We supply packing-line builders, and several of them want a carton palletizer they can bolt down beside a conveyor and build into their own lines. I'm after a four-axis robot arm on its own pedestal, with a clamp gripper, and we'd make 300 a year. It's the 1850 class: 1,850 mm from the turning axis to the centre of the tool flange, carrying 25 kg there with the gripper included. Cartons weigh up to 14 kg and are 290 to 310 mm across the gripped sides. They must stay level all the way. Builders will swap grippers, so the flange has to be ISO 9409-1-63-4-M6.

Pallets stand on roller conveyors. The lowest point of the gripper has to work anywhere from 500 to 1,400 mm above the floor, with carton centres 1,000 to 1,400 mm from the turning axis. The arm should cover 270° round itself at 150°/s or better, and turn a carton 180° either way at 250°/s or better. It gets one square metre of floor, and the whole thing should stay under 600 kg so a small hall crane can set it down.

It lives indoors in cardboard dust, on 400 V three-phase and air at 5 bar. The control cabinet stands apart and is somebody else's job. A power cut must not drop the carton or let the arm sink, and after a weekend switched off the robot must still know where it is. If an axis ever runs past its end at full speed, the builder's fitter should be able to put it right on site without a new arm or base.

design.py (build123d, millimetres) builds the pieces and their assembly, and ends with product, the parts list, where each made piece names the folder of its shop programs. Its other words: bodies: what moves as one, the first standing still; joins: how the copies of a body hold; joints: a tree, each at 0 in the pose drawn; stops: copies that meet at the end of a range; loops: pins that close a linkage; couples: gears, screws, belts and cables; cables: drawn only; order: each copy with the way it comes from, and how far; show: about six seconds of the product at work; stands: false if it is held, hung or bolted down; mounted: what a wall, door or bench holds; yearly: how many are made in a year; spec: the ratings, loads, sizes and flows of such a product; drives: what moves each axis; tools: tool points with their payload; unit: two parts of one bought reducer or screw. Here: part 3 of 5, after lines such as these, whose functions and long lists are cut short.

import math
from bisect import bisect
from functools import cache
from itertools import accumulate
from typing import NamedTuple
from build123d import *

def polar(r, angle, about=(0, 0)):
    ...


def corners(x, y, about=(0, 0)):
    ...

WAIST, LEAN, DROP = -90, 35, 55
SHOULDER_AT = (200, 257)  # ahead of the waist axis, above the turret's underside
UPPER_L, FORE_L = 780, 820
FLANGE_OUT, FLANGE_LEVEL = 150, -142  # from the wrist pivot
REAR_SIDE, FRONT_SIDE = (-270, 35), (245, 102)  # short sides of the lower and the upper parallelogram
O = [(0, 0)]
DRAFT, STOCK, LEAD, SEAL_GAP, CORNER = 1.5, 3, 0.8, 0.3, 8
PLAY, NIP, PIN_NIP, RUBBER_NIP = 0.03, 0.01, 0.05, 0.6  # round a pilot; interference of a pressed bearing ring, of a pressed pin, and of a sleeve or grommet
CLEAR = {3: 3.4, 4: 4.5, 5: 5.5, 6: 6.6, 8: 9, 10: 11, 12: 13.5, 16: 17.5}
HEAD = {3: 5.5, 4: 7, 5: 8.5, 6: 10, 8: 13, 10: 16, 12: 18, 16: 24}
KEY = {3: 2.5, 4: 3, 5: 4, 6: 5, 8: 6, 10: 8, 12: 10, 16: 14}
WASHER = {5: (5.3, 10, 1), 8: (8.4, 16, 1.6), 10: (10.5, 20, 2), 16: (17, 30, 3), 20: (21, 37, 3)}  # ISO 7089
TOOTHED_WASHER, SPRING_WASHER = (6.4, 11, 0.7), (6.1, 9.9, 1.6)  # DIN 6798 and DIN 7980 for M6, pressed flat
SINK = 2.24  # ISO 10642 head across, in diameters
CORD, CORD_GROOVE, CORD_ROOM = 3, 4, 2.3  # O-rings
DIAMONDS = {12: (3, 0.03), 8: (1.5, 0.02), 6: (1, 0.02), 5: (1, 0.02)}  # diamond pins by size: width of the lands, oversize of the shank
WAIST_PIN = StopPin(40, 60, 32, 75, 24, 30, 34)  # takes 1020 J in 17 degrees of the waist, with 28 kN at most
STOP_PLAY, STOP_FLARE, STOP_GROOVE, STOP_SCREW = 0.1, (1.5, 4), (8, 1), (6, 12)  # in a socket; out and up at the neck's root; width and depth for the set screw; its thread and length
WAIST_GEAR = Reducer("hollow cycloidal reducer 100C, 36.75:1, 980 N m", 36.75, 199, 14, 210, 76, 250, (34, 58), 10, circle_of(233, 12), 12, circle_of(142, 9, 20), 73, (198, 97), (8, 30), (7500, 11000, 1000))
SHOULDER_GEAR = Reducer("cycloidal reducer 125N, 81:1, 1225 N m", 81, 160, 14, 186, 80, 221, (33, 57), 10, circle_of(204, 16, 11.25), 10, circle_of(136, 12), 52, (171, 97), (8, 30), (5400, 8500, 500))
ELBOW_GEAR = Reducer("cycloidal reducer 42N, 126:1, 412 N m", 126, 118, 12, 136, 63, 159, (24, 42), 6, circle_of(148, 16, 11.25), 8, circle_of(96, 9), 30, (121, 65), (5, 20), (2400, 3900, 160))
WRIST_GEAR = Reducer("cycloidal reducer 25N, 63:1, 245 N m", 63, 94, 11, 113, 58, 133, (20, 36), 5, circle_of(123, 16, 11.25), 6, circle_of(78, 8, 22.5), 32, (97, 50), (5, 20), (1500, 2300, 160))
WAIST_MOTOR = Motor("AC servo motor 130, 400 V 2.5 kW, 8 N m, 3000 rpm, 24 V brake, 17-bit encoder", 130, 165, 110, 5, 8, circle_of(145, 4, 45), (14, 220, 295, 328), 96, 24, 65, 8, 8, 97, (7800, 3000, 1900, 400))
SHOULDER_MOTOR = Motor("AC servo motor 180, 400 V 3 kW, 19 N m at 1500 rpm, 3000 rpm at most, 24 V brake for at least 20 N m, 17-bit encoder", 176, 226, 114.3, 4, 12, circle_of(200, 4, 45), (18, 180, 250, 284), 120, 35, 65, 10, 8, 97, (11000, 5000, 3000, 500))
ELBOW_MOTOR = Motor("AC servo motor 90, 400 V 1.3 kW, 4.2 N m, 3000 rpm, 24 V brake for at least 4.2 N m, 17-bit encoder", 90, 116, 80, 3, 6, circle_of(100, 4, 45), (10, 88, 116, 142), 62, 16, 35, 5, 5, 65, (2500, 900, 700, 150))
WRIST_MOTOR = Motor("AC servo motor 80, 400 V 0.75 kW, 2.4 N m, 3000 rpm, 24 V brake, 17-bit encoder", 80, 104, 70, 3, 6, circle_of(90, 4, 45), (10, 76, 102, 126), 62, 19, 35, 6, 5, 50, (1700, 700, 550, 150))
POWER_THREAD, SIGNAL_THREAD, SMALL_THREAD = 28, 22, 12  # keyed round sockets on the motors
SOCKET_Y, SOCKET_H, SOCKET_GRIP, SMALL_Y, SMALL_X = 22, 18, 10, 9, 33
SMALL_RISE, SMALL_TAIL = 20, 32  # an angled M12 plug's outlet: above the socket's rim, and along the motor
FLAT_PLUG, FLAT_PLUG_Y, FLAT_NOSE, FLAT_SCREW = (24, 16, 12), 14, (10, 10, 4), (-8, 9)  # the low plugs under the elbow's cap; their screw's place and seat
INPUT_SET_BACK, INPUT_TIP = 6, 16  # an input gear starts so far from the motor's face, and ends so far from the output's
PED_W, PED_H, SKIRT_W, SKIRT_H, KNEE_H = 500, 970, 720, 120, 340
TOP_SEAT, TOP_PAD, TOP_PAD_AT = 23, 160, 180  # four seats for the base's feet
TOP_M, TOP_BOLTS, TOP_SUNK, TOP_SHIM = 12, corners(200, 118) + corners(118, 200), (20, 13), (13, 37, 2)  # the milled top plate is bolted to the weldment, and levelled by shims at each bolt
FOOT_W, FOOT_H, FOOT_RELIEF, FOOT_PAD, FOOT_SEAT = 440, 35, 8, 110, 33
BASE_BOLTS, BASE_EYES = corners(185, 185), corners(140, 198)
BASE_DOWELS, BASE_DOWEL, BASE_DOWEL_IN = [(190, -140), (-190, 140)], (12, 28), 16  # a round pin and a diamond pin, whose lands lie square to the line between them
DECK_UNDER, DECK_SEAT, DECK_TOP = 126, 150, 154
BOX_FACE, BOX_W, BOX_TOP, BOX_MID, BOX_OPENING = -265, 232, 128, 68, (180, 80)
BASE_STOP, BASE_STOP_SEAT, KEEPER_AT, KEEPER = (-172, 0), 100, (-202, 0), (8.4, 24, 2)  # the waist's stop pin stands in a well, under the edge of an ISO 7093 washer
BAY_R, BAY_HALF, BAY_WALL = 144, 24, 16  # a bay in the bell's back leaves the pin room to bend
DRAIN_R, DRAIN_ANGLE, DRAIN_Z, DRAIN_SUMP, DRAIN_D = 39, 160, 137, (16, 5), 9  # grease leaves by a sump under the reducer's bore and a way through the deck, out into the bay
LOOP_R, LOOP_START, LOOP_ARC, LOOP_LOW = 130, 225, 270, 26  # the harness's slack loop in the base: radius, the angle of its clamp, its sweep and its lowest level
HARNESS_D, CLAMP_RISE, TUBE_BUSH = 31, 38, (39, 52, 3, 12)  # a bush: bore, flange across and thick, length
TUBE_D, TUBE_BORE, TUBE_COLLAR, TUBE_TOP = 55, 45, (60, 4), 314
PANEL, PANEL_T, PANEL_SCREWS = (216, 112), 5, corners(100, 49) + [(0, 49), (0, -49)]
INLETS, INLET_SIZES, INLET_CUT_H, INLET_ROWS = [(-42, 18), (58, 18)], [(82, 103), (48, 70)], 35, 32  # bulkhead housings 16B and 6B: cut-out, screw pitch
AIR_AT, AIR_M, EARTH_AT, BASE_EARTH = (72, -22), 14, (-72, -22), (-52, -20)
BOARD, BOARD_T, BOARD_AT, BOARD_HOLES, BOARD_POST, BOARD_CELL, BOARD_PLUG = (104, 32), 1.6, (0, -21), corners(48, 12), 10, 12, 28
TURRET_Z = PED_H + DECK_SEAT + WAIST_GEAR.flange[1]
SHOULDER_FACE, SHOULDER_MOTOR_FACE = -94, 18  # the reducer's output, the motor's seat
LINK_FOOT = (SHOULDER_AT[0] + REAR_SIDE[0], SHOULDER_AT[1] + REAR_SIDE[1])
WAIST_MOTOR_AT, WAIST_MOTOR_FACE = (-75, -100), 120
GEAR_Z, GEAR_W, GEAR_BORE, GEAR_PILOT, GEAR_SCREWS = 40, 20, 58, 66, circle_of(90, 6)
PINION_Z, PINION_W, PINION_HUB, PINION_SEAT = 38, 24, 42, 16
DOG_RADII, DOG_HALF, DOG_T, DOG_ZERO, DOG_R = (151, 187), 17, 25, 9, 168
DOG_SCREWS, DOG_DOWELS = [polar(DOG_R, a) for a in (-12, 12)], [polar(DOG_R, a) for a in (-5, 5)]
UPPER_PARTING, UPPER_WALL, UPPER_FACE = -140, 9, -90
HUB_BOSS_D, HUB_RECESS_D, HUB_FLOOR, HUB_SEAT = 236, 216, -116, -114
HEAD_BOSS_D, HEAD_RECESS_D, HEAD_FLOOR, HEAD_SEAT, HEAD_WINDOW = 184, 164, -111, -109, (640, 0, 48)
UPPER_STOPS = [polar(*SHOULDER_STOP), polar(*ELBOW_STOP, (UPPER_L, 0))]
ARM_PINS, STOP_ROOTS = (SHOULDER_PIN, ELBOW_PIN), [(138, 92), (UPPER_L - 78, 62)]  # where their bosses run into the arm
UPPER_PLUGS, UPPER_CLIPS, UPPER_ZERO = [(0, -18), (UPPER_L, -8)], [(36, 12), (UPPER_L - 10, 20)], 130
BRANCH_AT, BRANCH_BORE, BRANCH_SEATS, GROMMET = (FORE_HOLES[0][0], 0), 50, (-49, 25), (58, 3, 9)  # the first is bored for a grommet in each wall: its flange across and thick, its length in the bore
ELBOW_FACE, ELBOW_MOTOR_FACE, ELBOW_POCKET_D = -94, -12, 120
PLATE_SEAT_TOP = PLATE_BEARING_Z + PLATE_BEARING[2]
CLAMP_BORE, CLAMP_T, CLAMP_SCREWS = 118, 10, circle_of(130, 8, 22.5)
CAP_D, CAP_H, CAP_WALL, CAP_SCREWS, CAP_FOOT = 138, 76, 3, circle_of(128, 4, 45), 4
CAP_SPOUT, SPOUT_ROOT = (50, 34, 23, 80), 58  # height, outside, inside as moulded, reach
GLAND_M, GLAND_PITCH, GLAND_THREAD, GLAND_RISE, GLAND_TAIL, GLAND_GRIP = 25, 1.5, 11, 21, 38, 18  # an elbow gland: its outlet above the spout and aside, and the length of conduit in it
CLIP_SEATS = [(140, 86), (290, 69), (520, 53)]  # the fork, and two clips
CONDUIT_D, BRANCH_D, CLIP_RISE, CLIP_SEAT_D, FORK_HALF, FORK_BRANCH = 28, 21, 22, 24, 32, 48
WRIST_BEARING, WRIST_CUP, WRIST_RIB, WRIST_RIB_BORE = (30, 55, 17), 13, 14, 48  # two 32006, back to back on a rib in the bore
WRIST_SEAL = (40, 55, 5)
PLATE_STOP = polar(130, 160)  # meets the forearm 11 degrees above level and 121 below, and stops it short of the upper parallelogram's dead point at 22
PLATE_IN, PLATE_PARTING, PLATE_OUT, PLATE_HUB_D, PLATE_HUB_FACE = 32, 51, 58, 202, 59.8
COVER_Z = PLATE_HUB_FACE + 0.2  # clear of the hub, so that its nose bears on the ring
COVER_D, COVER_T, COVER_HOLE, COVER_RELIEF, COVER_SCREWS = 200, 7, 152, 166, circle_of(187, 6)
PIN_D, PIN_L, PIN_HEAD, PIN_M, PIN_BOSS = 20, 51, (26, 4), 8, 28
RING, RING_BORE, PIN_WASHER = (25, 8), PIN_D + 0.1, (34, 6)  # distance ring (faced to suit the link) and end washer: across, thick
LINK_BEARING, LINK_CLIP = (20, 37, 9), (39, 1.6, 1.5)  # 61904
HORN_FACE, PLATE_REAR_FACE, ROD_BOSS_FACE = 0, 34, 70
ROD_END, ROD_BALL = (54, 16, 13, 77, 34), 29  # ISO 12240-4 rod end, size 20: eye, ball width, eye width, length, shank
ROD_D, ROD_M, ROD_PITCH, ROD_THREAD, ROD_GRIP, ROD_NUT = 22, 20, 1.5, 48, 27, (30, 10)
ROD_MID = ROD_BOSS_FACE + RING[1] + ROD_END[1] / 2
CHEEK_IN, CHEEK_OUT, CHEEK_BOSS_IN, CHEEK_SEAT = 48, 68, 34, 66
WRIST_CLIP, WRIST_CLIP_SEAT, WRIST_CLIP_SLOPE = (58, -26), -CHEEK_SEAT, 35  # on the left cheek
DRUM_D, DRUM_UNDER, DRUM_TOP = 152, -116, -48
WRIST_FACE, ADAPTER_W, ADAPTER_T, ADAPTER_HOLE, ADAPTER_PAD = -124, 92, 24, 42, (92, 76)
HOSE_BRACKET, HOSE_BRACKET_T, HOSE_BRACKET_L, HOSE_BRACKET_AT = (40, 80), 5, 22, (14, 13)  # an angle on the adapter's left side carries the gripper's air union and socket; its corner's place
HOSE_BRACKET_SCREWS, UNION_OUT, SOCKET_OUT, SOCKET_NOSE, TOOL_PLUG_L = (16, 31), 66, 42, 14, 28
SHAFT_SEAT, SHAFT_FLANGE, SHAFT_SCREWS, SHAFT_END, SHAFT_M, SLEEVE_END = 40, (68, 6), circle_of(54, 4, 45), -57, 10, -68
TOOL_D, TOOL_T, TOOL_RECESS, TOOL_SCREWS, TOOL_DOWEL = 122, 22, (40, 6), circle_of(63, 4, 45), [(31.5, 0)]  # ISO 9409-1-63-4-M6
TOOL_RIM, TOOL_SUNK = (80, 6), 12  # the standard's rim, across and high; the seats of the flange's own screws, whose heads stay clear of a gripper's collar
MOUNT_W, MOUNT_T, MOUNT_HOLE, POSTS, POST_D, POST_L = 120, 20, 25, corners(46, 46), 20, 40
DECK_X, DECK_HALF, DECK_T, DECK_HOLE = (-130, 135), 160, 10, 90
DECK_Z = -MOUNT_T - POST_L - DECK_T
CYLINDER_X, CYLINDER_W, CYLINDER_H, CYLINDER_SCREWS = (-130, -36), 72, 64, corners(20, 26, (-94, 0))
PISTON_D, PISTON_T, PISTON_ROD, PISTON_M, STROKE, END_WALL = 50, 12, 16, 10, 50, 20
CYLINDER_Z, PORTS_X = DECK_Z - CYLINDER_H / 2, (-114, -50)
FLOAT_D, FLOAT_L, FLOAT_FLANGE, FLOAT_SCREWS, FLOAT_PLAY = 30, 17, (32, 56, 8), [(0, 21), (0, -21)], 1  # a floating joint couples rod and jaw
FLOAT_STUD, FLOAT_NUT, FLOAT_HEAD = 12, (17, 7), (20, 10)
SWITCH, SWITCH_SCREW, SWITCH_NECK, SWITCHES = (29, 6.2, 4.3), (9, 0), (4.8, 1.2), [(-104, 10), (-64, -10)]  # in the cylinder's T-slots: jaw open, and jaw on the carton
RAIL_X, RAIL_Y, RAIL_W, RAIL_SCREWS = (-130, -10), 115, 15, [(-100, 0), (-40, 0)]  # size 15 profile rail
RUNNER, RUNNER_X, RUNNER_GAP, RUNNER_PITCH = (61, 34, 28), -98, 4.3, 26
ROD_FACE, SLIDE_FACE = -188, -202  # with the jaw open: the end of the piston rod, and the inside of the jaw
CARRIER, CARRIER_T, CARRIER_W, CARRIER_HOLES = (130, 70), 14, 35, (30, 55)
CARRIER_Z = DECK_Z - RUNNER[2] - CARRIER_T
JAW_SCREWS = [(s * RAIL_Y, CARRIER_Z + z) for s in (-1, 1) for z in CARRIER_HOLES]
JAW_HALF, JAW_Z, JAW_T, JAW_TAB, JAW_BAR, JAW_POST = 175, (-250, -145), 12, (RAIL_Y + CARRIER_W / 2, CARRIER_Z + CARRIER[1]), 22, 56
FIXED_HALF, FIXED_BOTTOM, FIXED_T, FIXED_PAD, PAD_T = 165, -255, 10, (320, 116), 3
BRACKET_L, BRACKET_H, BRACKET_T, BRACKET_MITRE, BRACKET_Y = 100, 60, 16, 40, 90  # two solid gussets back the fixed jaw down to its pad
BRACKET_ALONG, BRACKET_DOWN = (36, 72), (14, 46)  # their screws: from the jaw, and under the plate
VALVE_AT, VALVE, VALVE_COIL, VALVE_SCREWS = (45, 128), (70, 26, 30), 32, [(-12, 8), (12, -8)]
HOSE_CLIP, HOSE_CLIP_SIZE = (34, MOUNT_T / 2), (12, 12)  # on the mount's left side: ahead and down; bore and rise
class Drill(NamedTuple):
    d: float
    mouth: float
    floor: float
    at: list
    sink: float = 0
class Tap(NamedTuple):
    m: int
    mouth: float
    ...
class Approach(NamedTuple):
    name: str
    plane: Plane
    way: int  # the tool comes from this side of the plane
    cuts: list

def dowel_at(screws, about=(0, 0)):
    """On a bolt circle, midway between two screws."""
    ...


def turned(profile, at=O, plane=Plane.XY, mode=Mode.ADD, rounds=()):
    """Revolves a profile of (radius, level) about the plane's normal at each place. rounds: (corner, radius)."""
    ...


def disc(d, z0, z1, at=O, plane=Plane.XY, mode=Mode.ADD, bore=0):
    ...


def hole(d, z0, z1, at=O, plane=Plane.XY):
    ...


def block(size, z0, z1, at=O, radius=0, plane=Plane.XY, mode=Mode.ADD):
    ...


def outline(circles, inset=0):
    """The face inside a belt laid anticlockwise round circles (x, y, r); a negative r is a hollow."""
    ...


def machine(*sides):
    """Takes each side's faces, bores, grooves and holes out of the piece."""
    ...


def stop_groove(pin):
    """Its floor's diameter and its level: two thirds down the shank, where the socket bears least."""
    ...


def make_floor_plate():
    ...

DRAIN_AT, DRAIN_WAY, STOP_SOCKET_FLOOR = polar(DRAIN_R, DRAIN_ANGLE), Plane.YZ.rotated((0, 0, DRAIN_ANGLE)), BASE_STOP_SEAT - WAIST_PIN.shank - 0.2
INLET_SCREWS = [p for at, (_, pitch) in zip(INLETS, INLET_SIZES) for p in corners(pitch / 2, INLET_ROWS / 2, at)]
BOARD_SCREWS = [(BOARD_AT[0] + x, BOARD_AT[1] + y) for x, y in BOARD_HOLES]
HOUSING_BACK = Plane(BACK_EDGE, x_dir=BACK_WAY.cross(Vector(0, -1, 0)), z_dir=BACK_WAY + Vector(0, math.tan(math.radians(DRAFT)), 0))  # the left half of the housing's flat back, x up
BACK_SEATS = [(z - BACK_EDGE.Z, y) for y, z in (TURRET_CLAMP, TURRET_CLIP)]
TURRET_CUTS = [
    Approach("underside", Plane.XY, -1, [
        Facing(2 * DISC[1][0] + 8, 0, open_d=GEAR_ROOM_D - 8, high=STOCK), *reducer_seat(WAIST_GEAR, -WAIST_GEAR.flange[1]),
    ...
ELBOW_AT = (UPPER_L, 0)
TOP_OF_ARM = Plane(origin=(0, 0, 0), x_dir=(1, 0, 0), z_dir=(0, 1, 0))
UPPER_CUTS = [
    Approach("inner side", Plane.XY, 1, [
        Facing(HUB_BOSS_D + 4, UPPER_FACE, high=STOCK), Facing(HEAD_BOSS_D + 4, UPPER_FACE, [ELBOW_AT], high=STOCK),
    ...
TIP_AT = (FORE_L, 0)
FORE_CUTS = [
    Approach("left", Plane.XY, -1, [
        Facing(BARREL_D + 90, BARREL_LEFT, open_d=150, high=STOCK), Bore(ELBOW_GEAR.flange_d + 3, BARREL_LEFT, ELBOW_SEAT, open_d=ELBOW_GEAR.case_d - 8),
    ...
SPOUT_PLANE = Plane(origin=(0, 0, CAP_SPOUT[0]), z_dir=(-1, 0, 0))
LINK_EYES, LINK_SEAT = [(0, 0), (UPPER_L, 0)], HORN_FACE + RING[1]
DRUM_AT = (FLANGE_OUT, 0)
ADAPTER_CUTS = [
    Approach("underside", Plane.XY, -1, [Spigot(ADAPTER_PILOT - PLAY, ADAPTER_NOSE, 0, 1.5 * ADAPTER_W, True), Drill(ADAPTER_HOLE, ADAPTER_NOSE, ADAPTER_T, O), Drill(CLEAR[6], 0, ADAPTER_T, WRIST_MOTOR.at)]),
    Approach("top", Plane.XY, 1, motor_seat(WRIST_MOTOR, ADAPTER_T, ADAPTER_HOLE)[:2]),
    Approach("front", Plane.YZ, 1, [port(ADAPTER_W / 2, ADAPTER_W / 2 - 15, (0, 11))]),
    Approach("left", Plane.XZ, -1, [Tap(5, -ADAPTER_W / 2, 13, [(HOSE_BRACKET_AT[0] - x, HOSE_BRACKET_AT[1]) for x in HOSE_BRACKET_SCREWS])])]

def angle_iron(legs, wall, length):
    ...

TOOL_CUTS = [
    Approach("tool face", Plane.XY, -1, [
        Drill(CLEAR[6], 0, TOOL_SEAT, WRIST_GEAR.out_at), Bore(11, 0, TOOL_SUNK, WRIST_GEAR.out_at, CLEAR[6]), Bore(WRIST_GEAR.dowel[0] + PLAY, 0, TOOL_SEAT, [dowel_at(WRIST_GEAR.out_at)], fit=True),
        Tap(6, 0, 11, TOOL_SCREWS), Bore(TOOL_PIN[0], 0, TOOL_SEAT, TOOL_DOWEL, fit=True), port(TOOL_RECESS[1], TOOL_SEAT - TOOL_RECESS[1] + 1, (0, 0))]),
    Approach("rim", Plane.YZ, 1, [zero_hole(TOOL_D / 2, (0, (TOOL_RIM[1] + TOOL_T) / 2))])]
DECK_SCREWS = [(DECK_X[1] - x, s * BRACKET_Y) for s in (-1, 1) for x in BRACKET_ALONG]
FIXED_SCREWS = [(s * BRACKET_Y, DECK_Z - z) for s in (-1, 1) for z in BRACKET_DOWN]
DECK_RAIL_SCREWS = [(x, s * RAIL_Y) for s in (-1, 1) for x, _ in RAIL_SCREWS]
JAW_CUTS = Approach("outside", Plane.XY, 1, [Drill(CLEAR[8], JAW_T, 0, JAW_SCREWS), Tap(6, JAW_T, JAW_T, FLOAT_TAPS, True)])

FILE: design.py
def make_moving_jaw(machined=True):
    high, mid, window = JAW_Z[1] - JAW_Z[0], sum(JAW_Z) / 2, JAW_HALF - 1.5 * JAW_BAR
    with BuildPart() as jaw:
        with BuildSketch() as sketch:
            with Locations((0, mid)):
                Rectangle(2 * JAW_HALF, high)
            with Locations((0, (JAW_TAB[1] + mid) / 2)):
                Rectangle(2 * JAW_TAB[0], JAW_TAB[1] - mid)
            with Locations(*[(s * (window + JAW_BAR) / 2, mid) for s in (-1, 1)]):
                Rectangle(window, high - 2 * JAW_BAR, mode=Mode.SUBTRACT)
            with Locations(*[(s * (JAW_TAB[0] - CARRIER_W + JAW_POST / 2) / 2, (JAW_Z[1] + JAW_TAB[1] - JAW_BAR) / 2) for s in (-1, 1)]):
                Rectangle(JAW_TAB[0] - CARRIER_W - JAW_POST / 2, JAW_TAB[1] - JAW_BAR - JAW_Z[1], mode=Mode.SUBTRACT)
            fillet(sketch.vertices(), 6)
        extrude(amount=JAW_T)
        hole(FLOAT_D + 0.6, 0, JAW_T, [(0, CYLINDER_Z)])
        if machined:
            machine(JAW_CUTS)
    return jaw.part


RUNNER_SCREWS = corners(RUNNER_PITCH / 2, RUNNER_PITCH / 2, (RUNNER_X, 0))
CARRIER_CUTS = [Approach("long leg", TOP_OF_ARM, -1, [Drill(CLEAR[4], 0, CARRIER_T, [(x - SLIDE_FACE, y) for x, y in RUNNER_SCREWS])]),
                Approach("short leg", Plane.YZ, -1, [Tap(8, 0, CARRIER_T, [(z, 0) for z in CARRIER_HOLES], True)])]


@cache
def make_jaw_carrier():  # the two rails take the jaw's moment through it; the floating joint keeps its bending from the piston rod
    with BuildPart() as carrier:
        angle_iron(CARRIER, CARRIER_T, CARRIER_W)
        machine(*CARRIER_CUTS)
    return carrier.part


BRACKET_CUTS = [Approach("top", TOP_OF_ARM, -1, [Tap(8, 0, 18, [(x, 0) for x in BRACKET_ALONG])]), Approach("end", Plane.YZ, -1, [Tap(8, 0, 21, [(y, 0) for y in BRACKET_DOWN])])]


@cache
def make_jaw_bracket():
    with BuildPart() as bracket:
        with BuildSketch():
            Polygon((0, 0), (BRACKET_L, 0), (BRACKET_L - BRACKET_H * math.tan(math.radians(BRACKET_MITRE)), BRACKET_H), (0, BRACKET_H), align=None)
        extrude(amount=BRACKET_T / 2, both=True)
        machine(*BRACKET_CUTS)
    return bracket.part


def make_jaw_pad():
    with BuildPart() as pad:
        block(FIXED_PAD, 0, PAD_T, radius=5)
    return pad.part


@cache
def make_jaw_strip():
    with BuildPart() as strip:
        block((2 * JAW_HALF - 12, JAW_BAR - 4), 0, PAD_T, radius=3)
    return strip.part


# ================================================================ bought parts
def hex_socket(across, z0, z1):
    with BuildSketch(Plane.XY.offset(z0), mode=Mode.PRIVATE) as sketch:
        RegularPolygon(across / 2, 6, major_radius=False)
    extrude(sketch.sketch, amount=z1 - z0, mode=Mode.SUBTRACT)


@cache
def screw(standard, m, length):
    r, tip = m / 2, [(0, -length), (m / 2 - 0.12 * min(m, 5), -length), (m / 2, 0.12 * min(m, 5) - length)]
    head, top, key = {"ISO4762": ([(r, 0), (HEAD[m] / 2, 0), (HEAD[m] / 2, 0.9 * m), (HEAD[m] / 2 - 0.1 * m, m)], m, KEY[m]), "ISO10642": ([(r, -0.62 * m), (SINK * r, 0)], 0, 0.6 * m),
                      "ISO7380": ([(r, 0), (0.95 * m, 0), (0.86 * m, 0.22 * m), (0.38 * m, 0.55 * m)], 0.55 * m, 0.6 * m), "ISO4026": ([(r, 0)], 0, 0.5 * m)}[standard]
    with BuildPart() as part:
        turned([*tip, *head, (0, top)])
        hex_socket(key, top - 0.45 * m, top)
    return part.part


@cache
def make_ring(bore, d, high):
    """A washer, a standoff or a seal."""
    with BuildPart() as part:
        disc(d, 0, high, bore=bore)
    return part.part


def raceway(size, play):
    """Where a bearing's rings part: the rolling set is drawn as one with the inner ring."""
    r, mid, ball = (size[0] + size[1]) / 4 + play, size[2] / 2, min(size[2] / 4, (size[1] - size[0]) / 8)
    return [(r, 0), (r, mid - ball), (r + ball, mid), (r, mid + ball), (r, size[2])]


@cache
def make_inner_ring(size):
    with BuildPart() as ring:
        turned([(size[0] / 2, size[2]), (size[0] / 2, 0), *raceway(size, -0.03)])
    return ring.part


@cache
def make_outer_ring(size):
    with BuildPart() as ring:
        turned([(size[1] / 2, size[2]), (size[1] / 2, 0), *raceway(size, 0.03)])
    return ring.part


def cone_track(play):
    """Where a tapered bearing's rings part, from the cup's thick end."""
    return [(WRIST_RIB_BORE / 2 - 1.5 + play, 0), (WRIST_RIB_BORE / 2 + 2 + play, WRIST_CUP)]


@cache
def make_bearing_cup():
    with BuildPart() as cup:
        turned([(WRIST_BEARING[1] / 2, WRIST_CUP), (WRIST_BEARING[1] / 2, 0), *cone_track(0.03)])
    return cup.part


@cache
def make_bearing_cone():
    with BuildPart() as cone:
        turned([(WRIST_BEARING[0] / 2, WRIST_BEARING[2]), (WRIST_BEARING[0] / 2, 0), *cone_track(-0.03), (WRIST_SEAL[0] / 2 + 2, WRIST_BEARING[2])])
    return cone.part


@cache
def make_circlip(bore, d, thick):
    with BuildPart() as part:
        disc(d, 0, thick, bore=bore)
        block((d, 0.15 * d), 0, thick, [(d / 2, 0)], mode=Mode.SUBTRACT)
    return part.part


@cache
def make_o_ring(bore):
    with BuildPart() as part:
        Torus((bore + CORD) / 2, CORD / 2)
    return part.part


@cache
def make_dowel(d, length):
    with BuildPart() as part:
        turned([(0, 0), (0.4 * d, 0), (d / 2, 0.1 * d), (d / 2, length - 0.1 * d), (0.4 * d, length), (0, length)])
    return part.part


@cache
def make_diamond_pin(d, length, shank, play=0):
    """Its head is a g6 round, less the play, relieved to two lands that face along y; its shank is pressed in."""
    (land, nip), r = DIAMONDS[d], (d - play) / 2 - 0.01
    waist = 0.7 * r
    tip = math.sqrt(r * r - land * land / 4) * waist / (waist - land / 2)  # where the flats would meet
    with BuildPart() as pin:
        with BuildSketch(Plane.XY.offset(shank)):
            Polygon((waist, 0), (0, tip), (-waist, 0), (0, -tip), align=None)
        extrude(amount=length - shank)
        turned([(0, 0), (r, 0), (r, length - 2), (r - 1, length), (0, length)], mode=Mode.INTERSECT)
        turned([(0, 0), (0.4 * d, 0), ((d + nip) / 2, 0.1 * d), ((d + nip) / 2, shank), (0, shank)])
    return pin.part


@cache
def make_nut(m, across, high):
    with BuildPart() as part:
        with BuildSketch():
            RegularPolygon(across / 2, 6, major_radius=False)
        extrude(amount=high)
        turned([(m / 2, 0), (across / 2, 0), (0.58 * across, 0.19 * high), (0.58 * across, 0.81 * high), (across / 2, high), (m / 2, high)], mode=Mode.INTERSECT)
    return part.part


def seal_groove(bore, z0, z1):
    disc(bore + CORD + CORD_GROOVE, z0, z1, mode=Mode.SUBTRACT, bore=bore + CORD - CORD_GROOVE)


def carrier_d(gear):
    return min(gear.nose_d, gear.case_d - 24)


def make_reducer_case(gear):
    with BuildPart() as case:
        disc(gear.case_d, gear.nose + 0.5, gear.length, bore=carrier_d(gear) + 0.6)
        disc(gear.flange_d, *gear.flange, bore=gear.case_d)
        hole(CLEAR[gear.case_m], *gear.flange, gear.case_at)
        hole(gear.dowel[0] + PLAY, *gear.flange, [dowel_at(gear.case_at)])
        seal_groove(gear.seals[0], gear.length + SEAL_GAP - CORD_ROOM, gear.length)
    return case.part


def make_reducer_output(gear):
    with BuildPart() as output:
        disc(gear.nose_d, 0, gear.nose, bore=gear.hole_d)
        disc(carrier_d(gear), gear.nose, gear.length - 2, bore=gear.hole_d)
        hole(gear.out_m, 0, 2.5 * gear.out_m, gear.out_at)
        hole(gear.dowel[0], 0, gear.dowel[1] / 2, [dowel_at(gear.out_at)])
        seal_groove(gear.seals[1], 0, CORD_ROOM)
    return output.part


def input_length(motor_face):
    """From the motor's face to the tip of the input gear; motor_face is measured from the output's face."""
    return motor_face - INPUT_TIP


def make_input_gear(gear, motor, length):
    """The reducer's first pinion, its teeth undrawn, keyed to the motor's shaft; z = 0 on the motor's face."""
    with BuildPart() as pinion:
        disc(gear.hole_d - 2, -motor.shaft - 6, -INPUT_SET_BACK)
        disc(2 * motor.tip_m + 8, -length, -motor.shaft - 6)
        disc(gear.hole_d - 2, -length, 14 - length)
        r = motor.shaft_d / 2 + 0.01
        turned([(0, -motor.shaft), (r, -motor.shaft), (r, -INPUT_SET_BACK - LEAD), (r + LEAD, -INPUT_SET_BACK), (0, -INPUT_SET_BACK)], mode=Mode.SUBTRACT)
        block((motor.shaft_d / 2 + 0.45 * motor.key, motor.key), -motor.shaft, 0, [((motor.shaft_d / 2 + 0.45 * motor.key) / 2, 0)], mode=Mode.SUBTRACT)
        hole(CLEAR[motor.tip_m], -length, 0)
    return pinion.part


def make_waist_input():
    """The hollow reducer's centre pinion, its teeth undrawn; z = 0 under the centre gear."""
    with BuildPart() as pinion:
        disc(WAIST_GEAR.hole_d - 1, -70, -20, bore=GEAR_BORE)
        disc(104, -20, 0, bore=GEAR_BORE)
        disc(GEAR_PILOT, 0, 4, bore=GEAR_BORE)
        hole(6, -16, 0, GEAR_SCREWS)
    return pinion.part


def motor_section(motor, z0, z1, reliefs=True):
    with BuildSketch(Plane.XY.offset(z0), mode=Mode.PRIVATE) as sketch:
        Rectangle(motor.square, motor.square)
        Circle(motor.across / 2, mode=Mode.INTERSECT)
        if reliefs:
            add([outline([(x, y, HEAD[motor.m] / 2 + 2), (1.5 * x, 1.5 * y, 0.2 * motor.square)]) for x, y in motor.at], mode=Mode.SUBTRACT)
    extrude(sketch.sketch, amount=z1 - z0)


def socket_z(motor):
    return (motor.ends[1] + motor.ends[2]) / 2 if motor.square > 100 else (motor.ends[2] + motor.ends[3]) / 2


def make_motor_stator(motor):
    flange, stator = motor.ends[:2]
    with BuildPart() as case:
        motor_section(motor, 0, flange, False)
        motor_section(motor, flange, stator)
        disc(motor.pilot_d, -motor.pilot, 0)
        hole(CLEAR[motor.m], 0, flange, motor.at)
        hole(motor.shaft_d + 0.4, -motor.pilot, stator)
        hole(0.55 * motor.square + 1, flange + 8, stator - 8)
        for turn in (0, 90, 180, 270):
            block((4, 0.04 * motor.square), flange + 10, stator - 10, [(motor.square / 2, k * 0.13 * motor.square) for k in (-1, 0, 1)], plane=Plane.XY.rotated((0, 0, turn)), mode=Mode.SUBTRACT)
    return case.part


def make_motor_rotor(motor):
    with BuildPart() as rotor:
        r, top = motor.shaft_d / 2, motor.ends[2] + 10
        turned([(0, -motor.shaft), (r - 0.5, -motor.shaft), (r, 0.5 - motor.shaft), (r, top), (0, top)])
        disc(motor.shaft_d + 6, -motor.pilot - 1, -motor.pilot - 0.2)  # collar
        disc(0.55 * motor.square, motor.ends[0] + 8.5, motor.ends[1] - 8.5)
        block((motor.key, motor.key), 1 - motor.shaft, -motor.pilot - 4, [(motor.shaft_d / 2 - 0.1 * motor.key, 0)])  # parallel key
        hole(motor.tip_m, -motor.shaft, 2.6 * motor.tip_m - motor.shaft)
    return rotor.part

def make_motor_brake(motor):
    with BuildPart() as brake:
        motor_section(motor, *motor.ends[1:3])
        hole(motor.shaft_d + 0.4, *motor.ends[1:3])
        if motor.square > 100:
            for y, d in ((SOCKET_Y, POWER_THREAD), (-SOCKET_Y, SIGNAL_THREAD)):
                disc(d, motor.square / 2, motor.square / 2 + SOCKET_H, [(y, socket_z(motor))], Plane.YZ)
    return brake.part


def make_motor_encoder(motor):
    z0, z1 = motor.ends[2:]
    with BuildPart() as encoder:
        turned([(0, z0), (motor.encoder_d / 2, z0), (motor.encoder_d / 2 - 1, z1), (0, z1)], rounds=[(2, 5)])
        if motor is ELBOW_MOTOR:
            block((SMALL_X, 2 * FLAT_PLUG_Y + FLAT_PLUG[0]), z0, z1 - 3, [(SMALL_X / 2, 0)])
            block([v + 0.2 for v in FLAT_NOSE[:2]], SMALL_X - FLAT_NOSE[2] - 0.5, SMALL_X, [(s * (FLAT_PLUG_Y + 3), socket_z(motor)) for s in (-1, 1)], plane=Plane.YZ, mode=Mode.SUBTRACT)
            hole(3, SMALL_X - 9, SMALL_X, [(s * (FLAT_PLUG_Y + FLAT_SCREW[0]), socket_z(motor)) for s in (-1, 1)], Plane.YZ)
        if motor is WRIST_MOTOR:
            block((SMALL_X, 4 * SMALL_Y), z0, z1 - 3, [(SMALL_X / 2, 0)])
            disc(SMALL_THREAD, SMALL_X, SMALL_X + 8, [(s * SMALL_Y, socket_z(motor)) for s in (-1, 1)], Plane.YZ)
        hole(motor.shaft_d + 0.4, z0, z0 + 11)
    return encoder.part


ELBOW_RISE, ELBOW_TAIL = 28, 34  # an elbow plug's outlet: above the socket's rim, and along the motor


@cache
def make_elbow_plug(thread):
    """z = 0 on the socket's rim; the cable leaves along +x."""
    with BuildPart() as plug:
        disc(thread + 6, -SOCKET_GRIP, 10)
        turned([(0, 10), (thread / 2 - 1, 10), (thread / 2 - 1, ELBOW_RISE + thread / 2 - 2), (0, ELBOW_RISE + thread / 2 - 2)], rounds=[(2, 6)])
        disc(thread - 8, 0, ELBOW_TAIL, [(0, ELBOW_RISE)], Plane.YZ)
        hole(thread, -SOCKET_GRIP, 0)
    return plug.part


@cache
def make_small_plug():
    """z = 0 on the socket's rim; the cable leaves along +x."""
    with BuildPart() as plug:
        turned([(SMALL_THREAD / 2, -6), (7.5, -6), (7.5, 9), (7, 9), (7, SMALL_RISE + 8), (0, SMALL_RISE + 8), (0, 0), (SMALL_THREAD / 2, 0)], rounds=[(4, 2)])
        disc(11, 0, SMALL_TAIL, [(0, SMALL_RISE)], Plane.YZ)
    return plug.part


@cache
def make_flat_plug():
    """z = 0 on the motor; the cable leaves along +x."""
    with BuildPart() as plug:
        block(FLAT_PLUG[:2], 0, FLAT_PLUG[2], radius=2)
        block(FLAT_NOSE[:2], -FLAT_NOSE[2], 0, [(3, 0)])
        hole(CLEAR[3], 0, FLAT_SCREW[1], [(FLAT_SCREW[0], 0)])
        hole(6, FLAT_SCREW[1], FLAT_PLUG[2], [(FLAT_SCREW[0], 0)])
    return plug.part


@cache
def make_inlet(cut, pitch):
    with BuildPart() as inlet:
        block((pitch + 10, 43), 0, 4, radius=3)
        block((pitch - 12, 40), 4, 28, radius=5)
        block((cut - 3, INLET_CUT_H - 2), -14, 0, radius=2)
        block((pitch - 20, 32), 14, 28, radius=3, mode=Mode.SUBTRACT)
        hole(CLEAR[4], 0, 4, corners(pitch / 2, INLET_ROWS / 2))
    return inlet.part


def make_earth_lug():
    with BuildPart() as lug:
        disc(11, 0, 1, bore=6.5)
        block((6, 5), 0, 1, [(-7.5, 0)])
        disc(5.6, -16, -10, [(0, 3)], Plane.YZ)
        block((3, 4), 0, 2, [(-10.5, 0)])
    return lug.part


@cache
def make_grommet():
    """z = 0 under its flange; the rib in its bore lies in a corrugation of the conduit."""
    (d, flange, length), r, bore = GROMMET, (BRANCH_BORE + RUBBER_NIP) / 2, BRANCH_D / 2
    with BuildPart() as grommet:
        turned([(bore, -length), (r - 1, -length), (r, 1 - length), (r, 0), (d / 2, 0), (d / 2, flange), (bore + 2, flange), (bore, flange - 2), (bore, -2), (bore - 1, -3), (bore, -4)])
    return grommet.part


def make_conduit_gland():
    """z = 0 on its shoulder. The conduit comes in along -x, and a ring of claws catches a corrugation."""
    body, way, bore = BRANCH_D + 7, BRANCH_D - 2, BRANCH_D / 2 + 0.2
    with BuildPart() as gland:
        disc(GLAND_M, -GLAND_THREAD, 0)
        with BuildSketch():
            RegularPolygon(15, 6, major_radius=False)
        extrude(amount=5)
        turned([(0, 5), (body / 2, 5), (body / 2, GLAND_RISE + body / 2), (0, GLAND_RISE + body / 2)], rounds=[(2, 10)])
        disc(body - 3, 0, GLAND_TAIL - GLAND_GRIP, [(0, GLAND_RISE)], Plane.YZ)
        disc(body + 2, GLAND_TAIL - GLAND_GRIP - 2, GLAND_TAIL, [(0, GLAND_RISE)], Plane.YZ)
        hole(way + 1, -GLAND_THREAD, GLAND_RISE + way / 2 + 0.5)
        turned([(0, 0), (way / 2, 0), (way / 2, GLAND_TAIL - GLAND_GRIP), (bore, GLAND_TAIL - GLAND_GRIP), (bore, GLAND_TAIL - 8), (bore - 1.2, GLAND_TAIL - 8), (bore, GLAND_TAIL - 5), (bore, GLAND_TAIL), (0, GLAND_TAIL)],
               [(0, GLAND_RISE)], Plane.YZ, Mode.SUBTRACT)
    return gland.part


def make_tool_socket():
    """z = 0 under its flange; the lead is wired in from below."""
    with BuildPart() as socket:
        disc(18, 0, 3)
        disc(AIR_M, -14, 0)
        disc(SMALL_THREAD, 3, SOCKET_NOSE)
    return socket.part


def make_tool_plug():
    """z = 0 on the socket's rim."""
    with BuildPart() as plug:
        turned([(SMALL_THREAD / 2, -8), (7.5, -8), (7.5, 5), (6.5, 5), (6.5, 16), (4, TOOL_PLUG_L), (0, TOOL_PLUG_L), (0, 0), (SMALL_THREAD / 2, 0)])
    return plug.part


@cache
def make_air_bulkhead():
    with BuildPart() as fitting:
        disc(19, 0, 6)
        disc(AIR_M, -22, 12)
        hole(6, -22, 12)
    return fitting.part


@cache
def make_tube_bush():
    bore, d, flange, length = TUBE_BUSH
    with BuildPart() as bush:
        turned([(bore / 2, -length), (TUBE_BORE / 2, -length), (TUBE_BORE / 2, 0), (d / 2, 0), (d / 2, flange), (bore / 2, flange)], rounds=[(0, 2), (5, 2.5)])
    return bush.part


@cache
def make_clip(d, rise):
    """Holds a conduit or a bundle along x; its strap is undrawn."""
    with BuildPart() as clip:
        block((18, 22), 0, rise - 6, radius=3)
        disc(d + 7, -9, 9, [(0, rise)], Plane.YZ)
        hole(d + 0.5, -9, 9, [(0, rise)], Plane.YZ)
        block((18, 0.7 * d), rise, rise + d, mode=Mode.SUBTRACT)
        hole(CLEAR[5], 0, 4)
        hole(11, 4, rise + d)
    return clip.part


FORK_WAY = Plane((0, 0, CLIP_RISE), z_dir=(1, 1, 0))


def make_conduit_fork():
    with BuildPart() as fork:
        block((18, 22), 0, CLIP_RISE - 6, radius=3)
        disc(CONDUIT_D + 7, -FORK_HALF, FORK_HALF, [(0, CLIP_RISE)], Plane.YZ)
        disc(BRANCH_D + 7, 0, FORK_BRANCH, plane=FORK_WAY)
        hole(CONDUIT_D + 0.5, -FORK_HALF, FORK_BRANCH, [(0, CLIP_RISE)], Plane.YZ)
        hole(BRANCH_D + 0.5, 0, FORK_BRANCH, plane=FORK_WAY)
        hole(CLEAR[5], 0, 4)
        hole(11, 4, CLIP_RISE + CONDUIT_D)
    return fork.part


@cache
def make_rod_end():
    eye, _, wide, length, shank = ROD_END
    with BuildPart() as end:
        turned([(0, -wide / 2), (eye / 2, -wide / 2), (eye / 2, wide / 2), (0, wide / 2)], rounds=[(1, 3), (2, 3)])
        turned([(0, eye / 2 - 8), (9, eye / 2 - 8), (shank / 2 - 3, eye / 2 + 8), (shank / 2 - 3, length - 14), (shank / 2, length - 12), (shank / 2, length), (0, length)], plane=Plane.YZ)
        hole(ROD_BALL - 3, -eye, eye)
        Sphere(ROD_BALL / 2 + 0.03, mode=Mode.SUBTRACT)
        hole(ROD_M, length - ROD_GRIP - 8, length, plane=Plane.YZ)
    return end.part


@cache
def make_rod_end_ball():
    with BuildPart() as ball:
        Sphere(ROD_BALL / 2)
        disc(2 * ROD_BALL, -ROD_END[1] / 2, ROD_END[1] / 2, mode=Mode.INTERSECT, bore=PIN_D)
    return ball.part


SWITCH_FLOOR = CYLINDER_W / 2 - SWITCH_NECK[1] - SWITCH[2] - 0.4


def make_cylinder_body():
    x0, x1 = CYLINDER_X
    with BuildPart() as body:
        block((CYLINDER_W, CYLINDER_H), x0, x1, radius=4, plane=Plane.YZ)
        hole(PISTON_ROD + 0.1, x0, x0 + END_WALL, plane=Plane.YZ)
        hole(PISTON_D, x0 + END_WALL, x0 + END_WALL + STROKE + PISTON_T, plane=Plane.YZ)
        hole(8, CYLINDER_H / 2 - 13, CYLINDER_H / 2, CYLINDER_SCREWS)
        slots = [((x0 + x1) / 2, z) for _, z in SWITCHES]
        block((x1 - x0, SWITCH[1] + 0.2), SWITCH_FLOOR, CYLINDER_W / 2 - SWITCH_NECK[1], slots, plane=Plane.XZ, mode=Mode.SUBTRACT)
        block((x1 - x0, SWITCH_NECK[0]), SWITCH_FLOOR, CYLINDER_W / 2, slots, plane=Plane.XZ, mode=Mode.SUBTRACT)
        disc(12, -CYLINDER_W / 2 - 14, -CYLINDER_W / 2, [(x, 0) for x in PORTS_X], Plane.XZ)
    return body.part


def make_cylinder_slide():
    front = CYLINDER_X[0] + END_WALL
    with BuildPart() as slide:
        disc(PISTON_ROD, ROD_FACE, front, plane=Plane.YZ)
        disc(PISTON_D - 0.2, front, front + PISTON_T, plane=Plane.YZ)
        hole(PISTON_M, ROD_FACE, ROD_FACE + 16, plane=Plane.YZ)
    return slide.part


FLOAT_REACH = ROD_FACE - SLIDE_FACE + JAW_T  # from under the floating joint's flange to the piston rod


def make_float_case():
    """z = 0 under its flange, on the outside of the jaw."""
    with BuildPart() as case:
        block(FLOAT_FLANGE[:2], -FLOAT_FLANGE[2], 0, radius=10)
        turned([(0, 0), (FLOAT_D / 2, 0), (FLOAT_D / 2, FLOAT_L - LEAD), (FLOAT_D / 2 - LEAD, FLOAT_L), (0, FLOAT_L)])
        hole(CLEAR[6], -FLOAT_FLANGE[2], 0, FLOAT_SCREWS)
        hole(FLOAT_HEAD[0] + 2 * FLOAT_PLAY, 0, FLOAT_HEAD[1])
        hole(PISTON_M + 2 * FLOAT_PLAY, FLOAT_HEAD[1], FLOAT_L)
    return case.part


def make_float_stud():
    """Its head shifts sideways in the case, and tilts on ball seats that are undrawn."""
    with BuildPart() as stud:
        disc(FLOAT_HEAD[0], 0, FLOAT_HEAD[1])
        disc(PISTON_M, FLOAT_HEAD[1], FLOAT_REACH + FLOAT_STUD)
        with BuildSketch(Plane.XY.offset(FLOAT_REACH)):
            RegularPolygon(FLOAT_NUT[0] / 2, 6, major_radius=False)
        extrude(amount=-FLOAT_NUT[1])
    return stud.part


def rail_section(x0, x1, play=0, mode=Mode.ADD):
    half = RAIL_W / 2 + play
    side = [(half, 0), (half, 6), (half - 2, 9), (half, 12), (half, RAIL_W + play)]
    with BuildSketch(Plane.YZ.offset(x0), mode=Mode.PRIVATE) as sketch:
        Polygon(*side, *[(-y, z) for y, z in side[::-1]], align=None)
    extrude(sketch.sketch, amount=x1 - x0, dir=(1, 0, 0), mode=mode)


@cache
def make_rail():
    with BuildPart() as rail:
        rail_section(*RAIL_X)
        hole(5, 0, 8, RAIL_SCREWS)
    return rail.part


@cache
def make_runner():
    with BuildPart() as runner:
        block(RUNNER[:2], RUNNER_GAP, RUNNER[2], [(RUNNER_X, 0)], 2)
        rail_section(*RAIL_X, 0.05, Mode.SUBTRACT)
        hole(4, RUNNER[2] - 7, RUNNER[2], RUNNER_SCREWS)
    return runner.part


VALVE_INLET, VALVE_PLUG, VALVE_ELBOW = (0, 12), (-22, 12), 14
VALVE_OUTLETS = [Plane((x, 0, VALVE[2] + 11), x_dir=(0, 0, 1), z_dir=(*polar(1, turn), 0)) for x, turn in ((-26, 195), (26, 135))]  # elbow fittings keep the hoses low, under the coil


def make_valve():
    with BuildPart() as valve:
        block(VALVE[:2], 0, VALVE[2], radius=2)
        block((VALVE_COIL, 22), 2, VALVE[2] + 4, [(s * (VALVE[0] + VALVE_COIL) / 2, 0) for s in (-1, 1)], 3)
        for outlet in VALVE_OUTLETS:
            disc(12, VALVE[2], outlet.origin.Z + 6, [(outlet.origin.X, 0)])
            disc(11, 0, VALVE_ELBOW, plane=outlet)
        disc(11, VALVE[1] / 2, VALVE[1] / 2 + 12, [VALVE_INLET, VALVE_PLUG], Plane.XZ)
        disc(9, -VALVE[1] / 2 - 16, -VALVE[1] / 2, [(-20, 15), (20, 15)], Plane.XZ)  # silencers on the exhausts
        hole(CLEAR[4], 0, VALVE[2], VALVE_SCREWS)
    return valve.part


@cache
def make_reed_switch():
    with BuildPart() as switch:
        block(SWITCH[:2], 0, SWITCH[2])
        hole(3, 0, SWITCH[2], [SWITCH_SCREW])
    return switch.part


# ================================================================ where everything stands
FLIP = Rot(180, 0, 0)
AT_BASE, AT_TOP = Pos(0, 0, PED_H), Pos(0, 0, PED_H - TOP_SEAT)
AT_DIAMOND = AT_BASE * Pos(*BASE_DOWELS[1], -BASE_DOWEL_IN) * Rot(0, 0, math.degrees(math.atan2(BASE_DOWELS[1][1], BASE_DOWELS[1][0])))
AT_DRAIN = AT_BASE * DRAIN_WAY.location * Pos(0, DRAIN_Z, BAY_R - 1)
AT_PANEL = AT_BASE * Plane((BOX_FACE, 0, BOX_MID), x_dir=(0, -1, 0), z_dir=(-1, 0, 0)).location
AT_EARTH = AT_BASE * Pos(*BASE_EARTH, DECK_UNDER) * FLIP
AT_TURRET = Pos(0, 0, TURRET_Z) * Rot(0, 0, WAIST)
TURRET_SIDE = AT_TURRET * Rot(90, 0, 0)
AT_SHOULDER = TURRET_SIDE * Pos(*SHOULDER_AT)
AT_UPPER = AT_SHOULDER * Rot(0, 0, 90 - LEAN)
AT_PLATE = AT_UPPER * Pos(*ELBOW_AT) * Rot(0, 0, LEAN - 90)
AT_FORE = AT_PLATE * Rot(0, 0, -DROP)
FORE_TOP = AT_FORE * TOP_OF_ARM.location
AT_WRIST = AT_FORE * Pos(*TIP_AT) * Rot(0, 0, DROP)
AT_DRUM = AT_WRIST * TOP_OF_ARM.location * Pos(*DRUM_AT)
AT_HAND = AT_DRUM * Pos(0, 0, FLANGE_LEVEL)
AT_LINK = TURRET_SIDE * Pos(*LINK_FOOT) * Rot(0, 0, 90 - LEAN)
AT_ROD = AT_PLATE * Pos(*FRONT_SIDE, ROD_MID) * Rot(0, 0, -DROP)
AT_CYLINDER = AT_HAND * Pos(0, 0, CYLINDER_Z)
AT_FIXED_JAW = AT_HAND * Plane.YZ.offset(DECK_X[1]).location
AT_MOVING_JAW = AT_HAND * Plane.YZ.offset(SLIDE_FACE - JAW_T).location
AT_FLOAT = AT_MOVING_JAW * Pos(0, CYLINDER_Z)
AT_VALVE = AT_HAND * Pos(*VALVE_AT, DECK_Z + DECK_T)
AT_SWITCHES = [AT_CYLINDER * Plane.XZ.location * Pos(x, z, CYLINDER_W / 2 - SWITCH_NECK[1] - SWITCH[2]) for x, z in SWITCHES]
RAILS = [AT_HAND * Pos(0, s * RAIL_Y, DECK_Z) * FLIP for s in (-1, 1)]
CARRIERS = [AT_HAND * Plane((SLIDE_FACE, s * RAIL_Y, CARRIER_Z), x_dir=(1, 0, 0), z_dir=(0, -1, 0)).location for s in (-1, 1)]

MESH = math.degrees(math.atan2(WAIST_MOTOR_AT[1], WAIST_MOTOR_AT[0]))  # from the centre gear toward the pinion
AT_GEAR = AT_TURRET * Pos(0, 0, GEAR_Z) * Rot(0, 0, MESH)
AT_WAIST_MOTOR = AT_TURRET * Pos(*WAIST_MOTOR_AT, WAIST_MOTOR_FACE) * Rot(0, 0, 180)
AT_WAIST_ROTOR = AT_TURRET * Pos(*WAIST_MOTOR_AT, WAIST_MOTOR_FACE) * Rot(0, 0, MESH)
AT_PINION = AT_WAIST_ROTOR * Pos(0, 0, PINION_Z - WAIST_MOTOR_FACE)
AT_SHOULDER_MOTOR = AT_SHOULDER * Pos(0, 0, SHOULDER_MOTOR_FACE) * Rot(0, 0, -90)
AT_ELBOW_MOTOR = AT_FORE * Pos(0, 0, ELBOW_MOTOR_FACE)
AT_ADAPTER = AT_DRUM * Pos(0, 0, DRUM_TOP)
AT_WRIST_MOTOR = AT_ADAPTER * Pos(0, 0, ADAPTER_T)
AT_HOSE_BRACKET = AT_ADAPTER * Pos(HOSE_BRACKET_AT[0], ADAPTER_W / 2, HOSE_BRACKET_AT[1]) * Rot(0, 180, 0)
AT_UNION, AT_SOCKET = (AT_HOSE_BRACKET * Pos(0, out) * Rot(0, -90, 0) for out in (UNION_OUT, SOCKET_OUT))  # z ahead
WAIST_OUTPUT, WAIST_CASE = AT_BASE * Pos(0, 0, DECK_SEAT), AT_TURRET * Pos(0, 0, -WAIST_GEAR.flange[1])
SHOULDER_OUTPUT, SHOULDER_CASE = AT_UPPER * Pos(0, 0, SHOULDER_FACE), AT_SHOULDER * Pos(0, 0, SHOULDER_FACE)
ELBOW_OUTPUT, ELBOW_CASE = AT_UPPER * Pos(*ELBOW_AT, ELBOW_FACE), AT_FORE * Pos(0, 0, ELBOW_FACE)
WRIST_OUTPUT = WRIST_CASE = AT_DRUM * Pos(0, 0, WRIST_FACE)
SHOULDER_INPUT, ELBOW_INPUT = input_length(SHOULDER_MOTOR_FACE - SHOULDER_FACE), input_length(ELBOW_MOTOR_FACE - ELBOW_FACE)
WRIST_INPUT = input_length(DRUM_TOP + ADAPTER_T - WRIST_FACE)
AT_CLAMP = AT_FORE * Pos(0, 0, PLATE_SEAT_TOP)
AT_CAP = AT_CLAMP * Pos(0, 0, CLAMP_T)
SPOUT = AT_CAP * SPOUT_PLANE.location
AT_GLAND = AT_CAP * Plane((-CAP_SPOUT[3], 0, CAP_SPOUT[0]), x_dir=(0, -1, 0), z_dir=(-1, 0, 0)).location
GROMMETS = [AT_FORE * Pos(*BRANCH_AT, BRANCH_SEATS[0]) * FLIP, AT_FORE * Pos(*BRANCH_AT, BRANCH_SEATS[1])]
PIVOTS = [TURRET_SIDE * Pos(*LINK_FOOT, HORN_FACE), AT_PLATE * Pos(*REAR_SIDE, PLATE_REAR_FACE) * FLIP, AT_PLATE * Pos(*FRONT_SIDE, ROD_BOSS_FACE), AT_WRIST * Pos(*FRONT_SIDE, ROD_BOSS_FACE)]  # on each boss, z toward its eye
PIN_STACKS = [RING[1] + 2 * LINK_BEARING[2]] * 2 + [RING[1] + ROD_END[1]] * 2
WAIST_STOP, ARM_STOPS, LEVEL_STOP = AT_BASE * Pos(*BASE_STOP, STOP_SOCKET_FLOOR + WAIST_PIN.shank), [AT_UPPER * Pos(*p, UPPER_FACE) for p in UPPER_STOPS], AT_PLATE * Pos(*PLATE_STOP, PLATE_IN) * FLIP
AT_FORK, *FORE_CLIPS = [FORE_TOP * Pos(x, 0, y) for x, y in CLIP_SEATS]
CLAMPS = [AT_BASE * Pos(*polar(LOOP_R, LOOP_START), DECK_UNDER) * Rot(0, 0, LOOP_START + 90) * FLIP, AT_TURRET * HOUSING_BACK.location * Pos(*BACK_SEATS[0])]
CLIPS = [AT_TURRET * HOUSING_BACK.location * Pos(*BACK_SEATS[1]) * Rot(0, 0, 90), *[AT_UPPER * Pos(*p, z) * FLIP for p, z in zip(UPPER_CLIPS, (HUB_SEAT, HEAD_SEAT))], *FORE_CLIPS,
         AT_WRIST * Pos(*WRIST_CLIP, WRIST_CLIP_SEAT) * Rot(0, 0, -WRIST_CLIP_SLOPE) * FLIP]
AT_HOSE_CLIP = AT_HAND * TOP_OF_ARM.location * Pos(*HOSE_CLIP, MOUNT_W / 2) * Rot(0, 0, 90)
ROD_ENDS = [AT_ROD, AT_ROD * Pos(FORE_L, 0) * Rot(0, 0, 180)]
LINK_BEARINGS = [AT_LINK * Pos(x, y, LINK_SEAT + k * LINK_BEARING[2]) for x, y in LINK_EYES for k in (0, 1)]
WRIST_SIDES = [AT_FORE * Pos(*TIP_AT) * FLIP, AT_FORE * Pos(*TIP_AT)]  # left and right, z outward
REDUCERS = [(WAIST_GEAR, WAIST_CASE, WAIST_OUTPUT), (SHOULDER_GEAR, SHOULDER_CASE, SHOULDER_OUTPUT), (ELBOW_GEAR, ELBOW_CASE, ELBOW_OUTPUT), (WRIST_GEAR, WRIST_CASE, WRIST_OUTPUT)]
BRACKETS = [AT_HAND * Plane((DECK_X[1], s * BRACKET_Y, DECK_Z), x_dir=(-1, 0, 0), z_dir=(0, -1, 0)).location for s in (-1, 1)]


def spread(frame, at, z, flip=False):
    return [frame * Pos(x, y, z) * (FLIP if flip else Pos()) for x, y in at]


def plug_place(frame, motor, side):
    """A plug on the power socket (side 1) or the encoder socket (-1)."""
    x, y = (motor.square / 2 + SOCKET_H, SOCKET_Y) if motor.square > 100 else (SMALL_X + 8, SMALL_Y) if motor is WRIST_MOTOR else (SMALL_X, FLAT_PLUG_Y)
    return frame * Plane((x, side * y, socket_z(motor)), x_dir=(0, side, 0) if motor is ELBOW_MOTOR else (0, 0, -1), z_dir=(1, 0, 0)).location


def reducer_dowels(*reducers):
    """Each reducer's two diamond pins: in the seat of its case, and in its output. Their lands lie square to the radius, so the pilot alone centres and the pin only clocks."""
    return [frame * Rot(0, 0, math.degrees(math.atan2(*dowel_at(at)[::-1]))) * Pos(math.hypot(*at[0]), 0, z + gear.dowel[1] / 2) * FLIP * make_diamond_pin(*gear.dowel, gear.dowel[1] / 2)
            for gear, case, output in reducers for frame, at, z in ((case, gear.case_at, gear.flange[1]), (output, gear.out_at, 0))]


def ports(frame, sides):
    """The mouths of a piece's grease ways."""
    return [p for s in sides for c in s.cuts if getattr(c, "fine", 0) for p in spread(frame * s.plane.location, c.at, c.mouth, s.way < 0)]


def case_seal(frame, gear):
    return frame * Pos(0, 0, gear.length + SEAL_GAP - CORD_ROOM / 2)


def output_seal(frame):
    return frame * Pos(0, 0, CORD_ROOM / 2)


def motor_seal(frame, motor):
    return frame * Pos(0, 0, -motor.pilot - CORD_ROOM / 2)


CAP, SUNK, BUTTON, GRUB = "ISO4762", "ISO10642", "ISO7380", "ISO4026"
# Each reducer is greased through, from one side of its gearing to the other. Waist: turret to the drain plug in the base's bay; shoulder: turret's crown to arm's hub; elbow: barrel to arm's head; wrist: adapter to flange.
GREASE_PLUGS = [p for frame, sides in ((AT_TURRET, TURRET_CUTS), (AT_UPPER, UPPER_CUTS), (AT_FORE, FORE_CUTS), (AT_ADAPTER, ADAPTER_CUTS), (AT_HAND, TOOL_CUTS)) for p in ports(frame, sides)]
# All screws go in with thread locker; those of the reducers are class 12.9.
SCREWS = {  # standard, thread, length, places
    "Top plate bolt": (CAP, TOP_M, 30, spread(AT_TOP, TOP_BOLTS, TOP_SEAT - TOP_SUNK[1])),
    "Keeper screw": (CAP, 8, 16, spread(AT_BASE, [KEEPER_AT], BASE_STOP_SEAT + KEEPER[2])),
    "Stop screw": (GRUB, *STOP_SCREW, [p * Pos(0, 0, level) * TOP_OF_ARM.location * Pos(0, 0, floor / 2 + STOP_SCREW[1]) for p, (floor, level) in zip(ARM_STOPS, map(stop_groove, ARM_PINS))]),
    "Base bolt": (CAP, 16, 60, spread(AT_BASE, BASE_BOLTS, FOOT_SEAT + WASHER[16][2])),
    "Panel screw": (BUTTON, 5, 12, spread(AT_PANEL, PANEL_SCREWS, PANEL_T)),
    "Inlet screw": (CAP, 4, 8, spread(AT_PANEL, INLET_SCREWS, PANEL_T + 4)),
    "Earth screw": (BUTTON, 5, 6, spread(AT_PANEL, [EARTH_AT], PANEL_T + WASHER[5][2])),
    "Base earth screw": (CAP, 6, 10, spread(AT_EARTH, O, 1 + TOOTHED_WASHER[2])),
    "Board screw": (CAP, 3, 6, spread(AT_PANEL, BOARD_SCREWS, PANEL_T - BOARD_POST - BOARD_T, True)),
    "Waist output screw": (CAP, 12, 45, spread(AT_BASE, WAIST_GEAR.out_at, DECK_UNDER, True)),
    "Waist case screw": (CAP, 10, 40, spread(WAIST_CASE, WAIST_GEAR.case_at, WAIST_GEAR.flange[0], True)),
    "Centre gear screw": (CAP, 6, 25, spread(AT_GEAR, GEAR_SCREWS, GEAR_W - 7)),
    "Pinion screw": (SUNK, WAIST_MOTOR.tip_m, 25, spread(AT_PINION, O, PINION_SEAT - PIN_WASHER[1], True)),
    "Waist motor screw": (CAP, 8, 25, spread(AT_WAIST_MOTOR, WAIST_MOTOR.at, WAIST_MOTOR.ends[0])),
    "Dog screw": (CAP, 8, 30, spread(AT_TURRET, DOG_SCREWS, 9 - DOG_T, True)),
    "Shoulder case screw": (CAP, 10, 40, spread(SHOULDER_CASE, SHOULDER_GEAR.case_at, SHOULDER_GEAR.flange[0], True)),
    "Shoulder output screw": (CAP, 10, 40, spread(AT_UPPER, SHOULDER_GEAR.out_at, HUB_SEAT - WASHER[10][2], True)),
    "Shoulder motor screw": (CAP, 12, 35, spread(AT_SHOULDER_MOTOR, SHOULDER_MOTOR.at, SHOULDER_MOTOR.ends[0])),
    "Shoulder input screw": (CAP, 8, 45, spread(AT_SHOULDER_MOTOR, O, -SHOULDER_INPUT, True)),
    "Elbow case screw": (CAP, 6, 35, spread(ELBOW_CASE, ELBOW_GEAR.case_at, ELBOW_GEAR.flange[0], True)),
    "Elbow output screw": (CAP, 8, 30, spread(AT_UPPER * Pos(*ELBOW_AT), ELBOW_GEAR.out_at, HEAD_SEAT - WASHER[8][2], True)),
    "Elbow motor screw": (CAP, 6, 20, spread(AT_ELBOW_MOTOR, ELBOW_MOTOR.at, ELBOW_MOTOR.ends[0])),
    "Elbow input screw": (CAP, 5, 40, spread(AT_ELBOW_MOTOR, O, -ELBOW_INPUT, True)),

    "Cover screw": (SUNK, 5, 16, spread(AT_PLATE, COVER_SCREWS, COVER_Z + COVER_T + 0.4)),
    "Clamp screw": (SUNK, 4, 20, spread(AT_CLAMP, CLAMP_SCREWS, CLAMP_T)),
    "Plug screw": (CAP, 3, 16, [plug_place(AT_ELBOW_MOTOR, ELBOW_MOTOR, s) * Pos(FLAT_SCREW[0], 0, FLAT_SCREW[1]) for s in (1, -1)]),
    "Cap screw": (CAP, 4, 12, spread(AT_CAP, CAP_SCREWS, CAP_FOOT)),
    "Wrist case screw": (CAP, 5, 30, spread(WRIST_CASE, WRIST_GEAR.case_at, WRIST_GEAR.flange[0], True)),
    "Wrist output screw": (CAP, 6, 16, spread(AT_HAND, WRIST_GEAR.out_at, TOOL_SUNK, True)),
    "Wrist motor screw": (CAP, 6, 45, spread(AT_WRIST_MOTOR, WRIST_MOTOR.at, WRIST_MOTOR.ends[0] + SPRING_WASHER[2])),
    "Wrist input screw": (CAP, 5, 60, spread(AT_WRIST_MOTOR, O, -WRIST_INPUT, True)),
    "Shaft flange screw": (SUNK, 5, 16, spread(AT_WRIST, SHAFT_SCREWS, CHEEK_SEAT + SHAFT_FLANGE[1])),
    "Preload screw": (SUNK, SHAFT_M, 30, spread(AT_WRIST, O, SLEEVE_END, True)),
    "Pin screw": (SUNK, PIN_M, 25, [p * Pos(0, 0, -PIN_BOSS - PIN_WASHER[1]) * FLIP for p in PIVOTS]),
    "Clip screw": (BUTTON, 5, 12, [p * Pos(0, 0, 4) for p in (*CLIPS, *CLAMPS, AT_FORK, AT_HOSE_CLIP)]),
    "Hose bracket screw": (CAP, 5, 16, spread(AT_HOSE_BRACKET * TOP_OF_ARM.location, [(x, 0) for x in HOSE_BRACKET_SCREWS], HOSE_BRACKET_T)),
    "Mount screw": (CAP, 6, 20, spread(AT_HAND, TOOL_SCREWS, 8 - MOUNT_T, True)),
    "Post screw": (SUNK, 8, 65, spread(AT_HAND, POSTS, DECK_Z, True)),
    "Cylinder screw": (CAP, 8, 20, spread(AT_HAND, CYLINDER_SCREWS, DECK_Z + DECK_T)),
    "Jaw screw": (CAP, 8, 25, spread(AT_MOVING_JAW, JAW_SCREWS, 0, True)),
    "Floating joint screw": (CAP, 6, 20, spread(AT_FLOAT, FLOAT_SCREWS, -FLOAT_FLANGE[2], True)),
    "Rail screw": (CAP, 5, 16, spread(AT_HAND, DECK_RAIL_SCREWS, DECK_Z + DECK_T)),
    "Runner screw": (CAP, 4, 20, [p for rail in RAILS for p in spread(rail, RUNNER_SCREWS, RUNNER[2] + CARRIER_T)]),
    "Bracket screw": (CAP, 8, 25, spread(AT_HAND, DECK_SCREWS, DECK_Z + DECK_T)),
    "Fixed jaw screw": (BUTTON, 8, 30, spread(AT_FIXED_JAW, FIXED_SCREWS, FIXED_T + WASHER[8][2])),
    "Valve screw": (CAP, 4, 40, spread(AT_VALVE, VALVE_SCREWS, VALVE[2])),
    "Switch screw": (GRUB, 3, 4, [AT_CYLINDER * Plane.XZ.location * Pos(x + SWITCH_SCREW[0], z, SWITCH_FLOOR + 4) for x, z in SWITCHES]),
}


def screws(name):
    return [place * screw(*SCREWS[name][:3]) for place in SCREWS[name][3]]


if __name__ == "__main__":
    assembly = Compound(children=[
        Pos() * make_floor_plate(),  # Floor plate-1
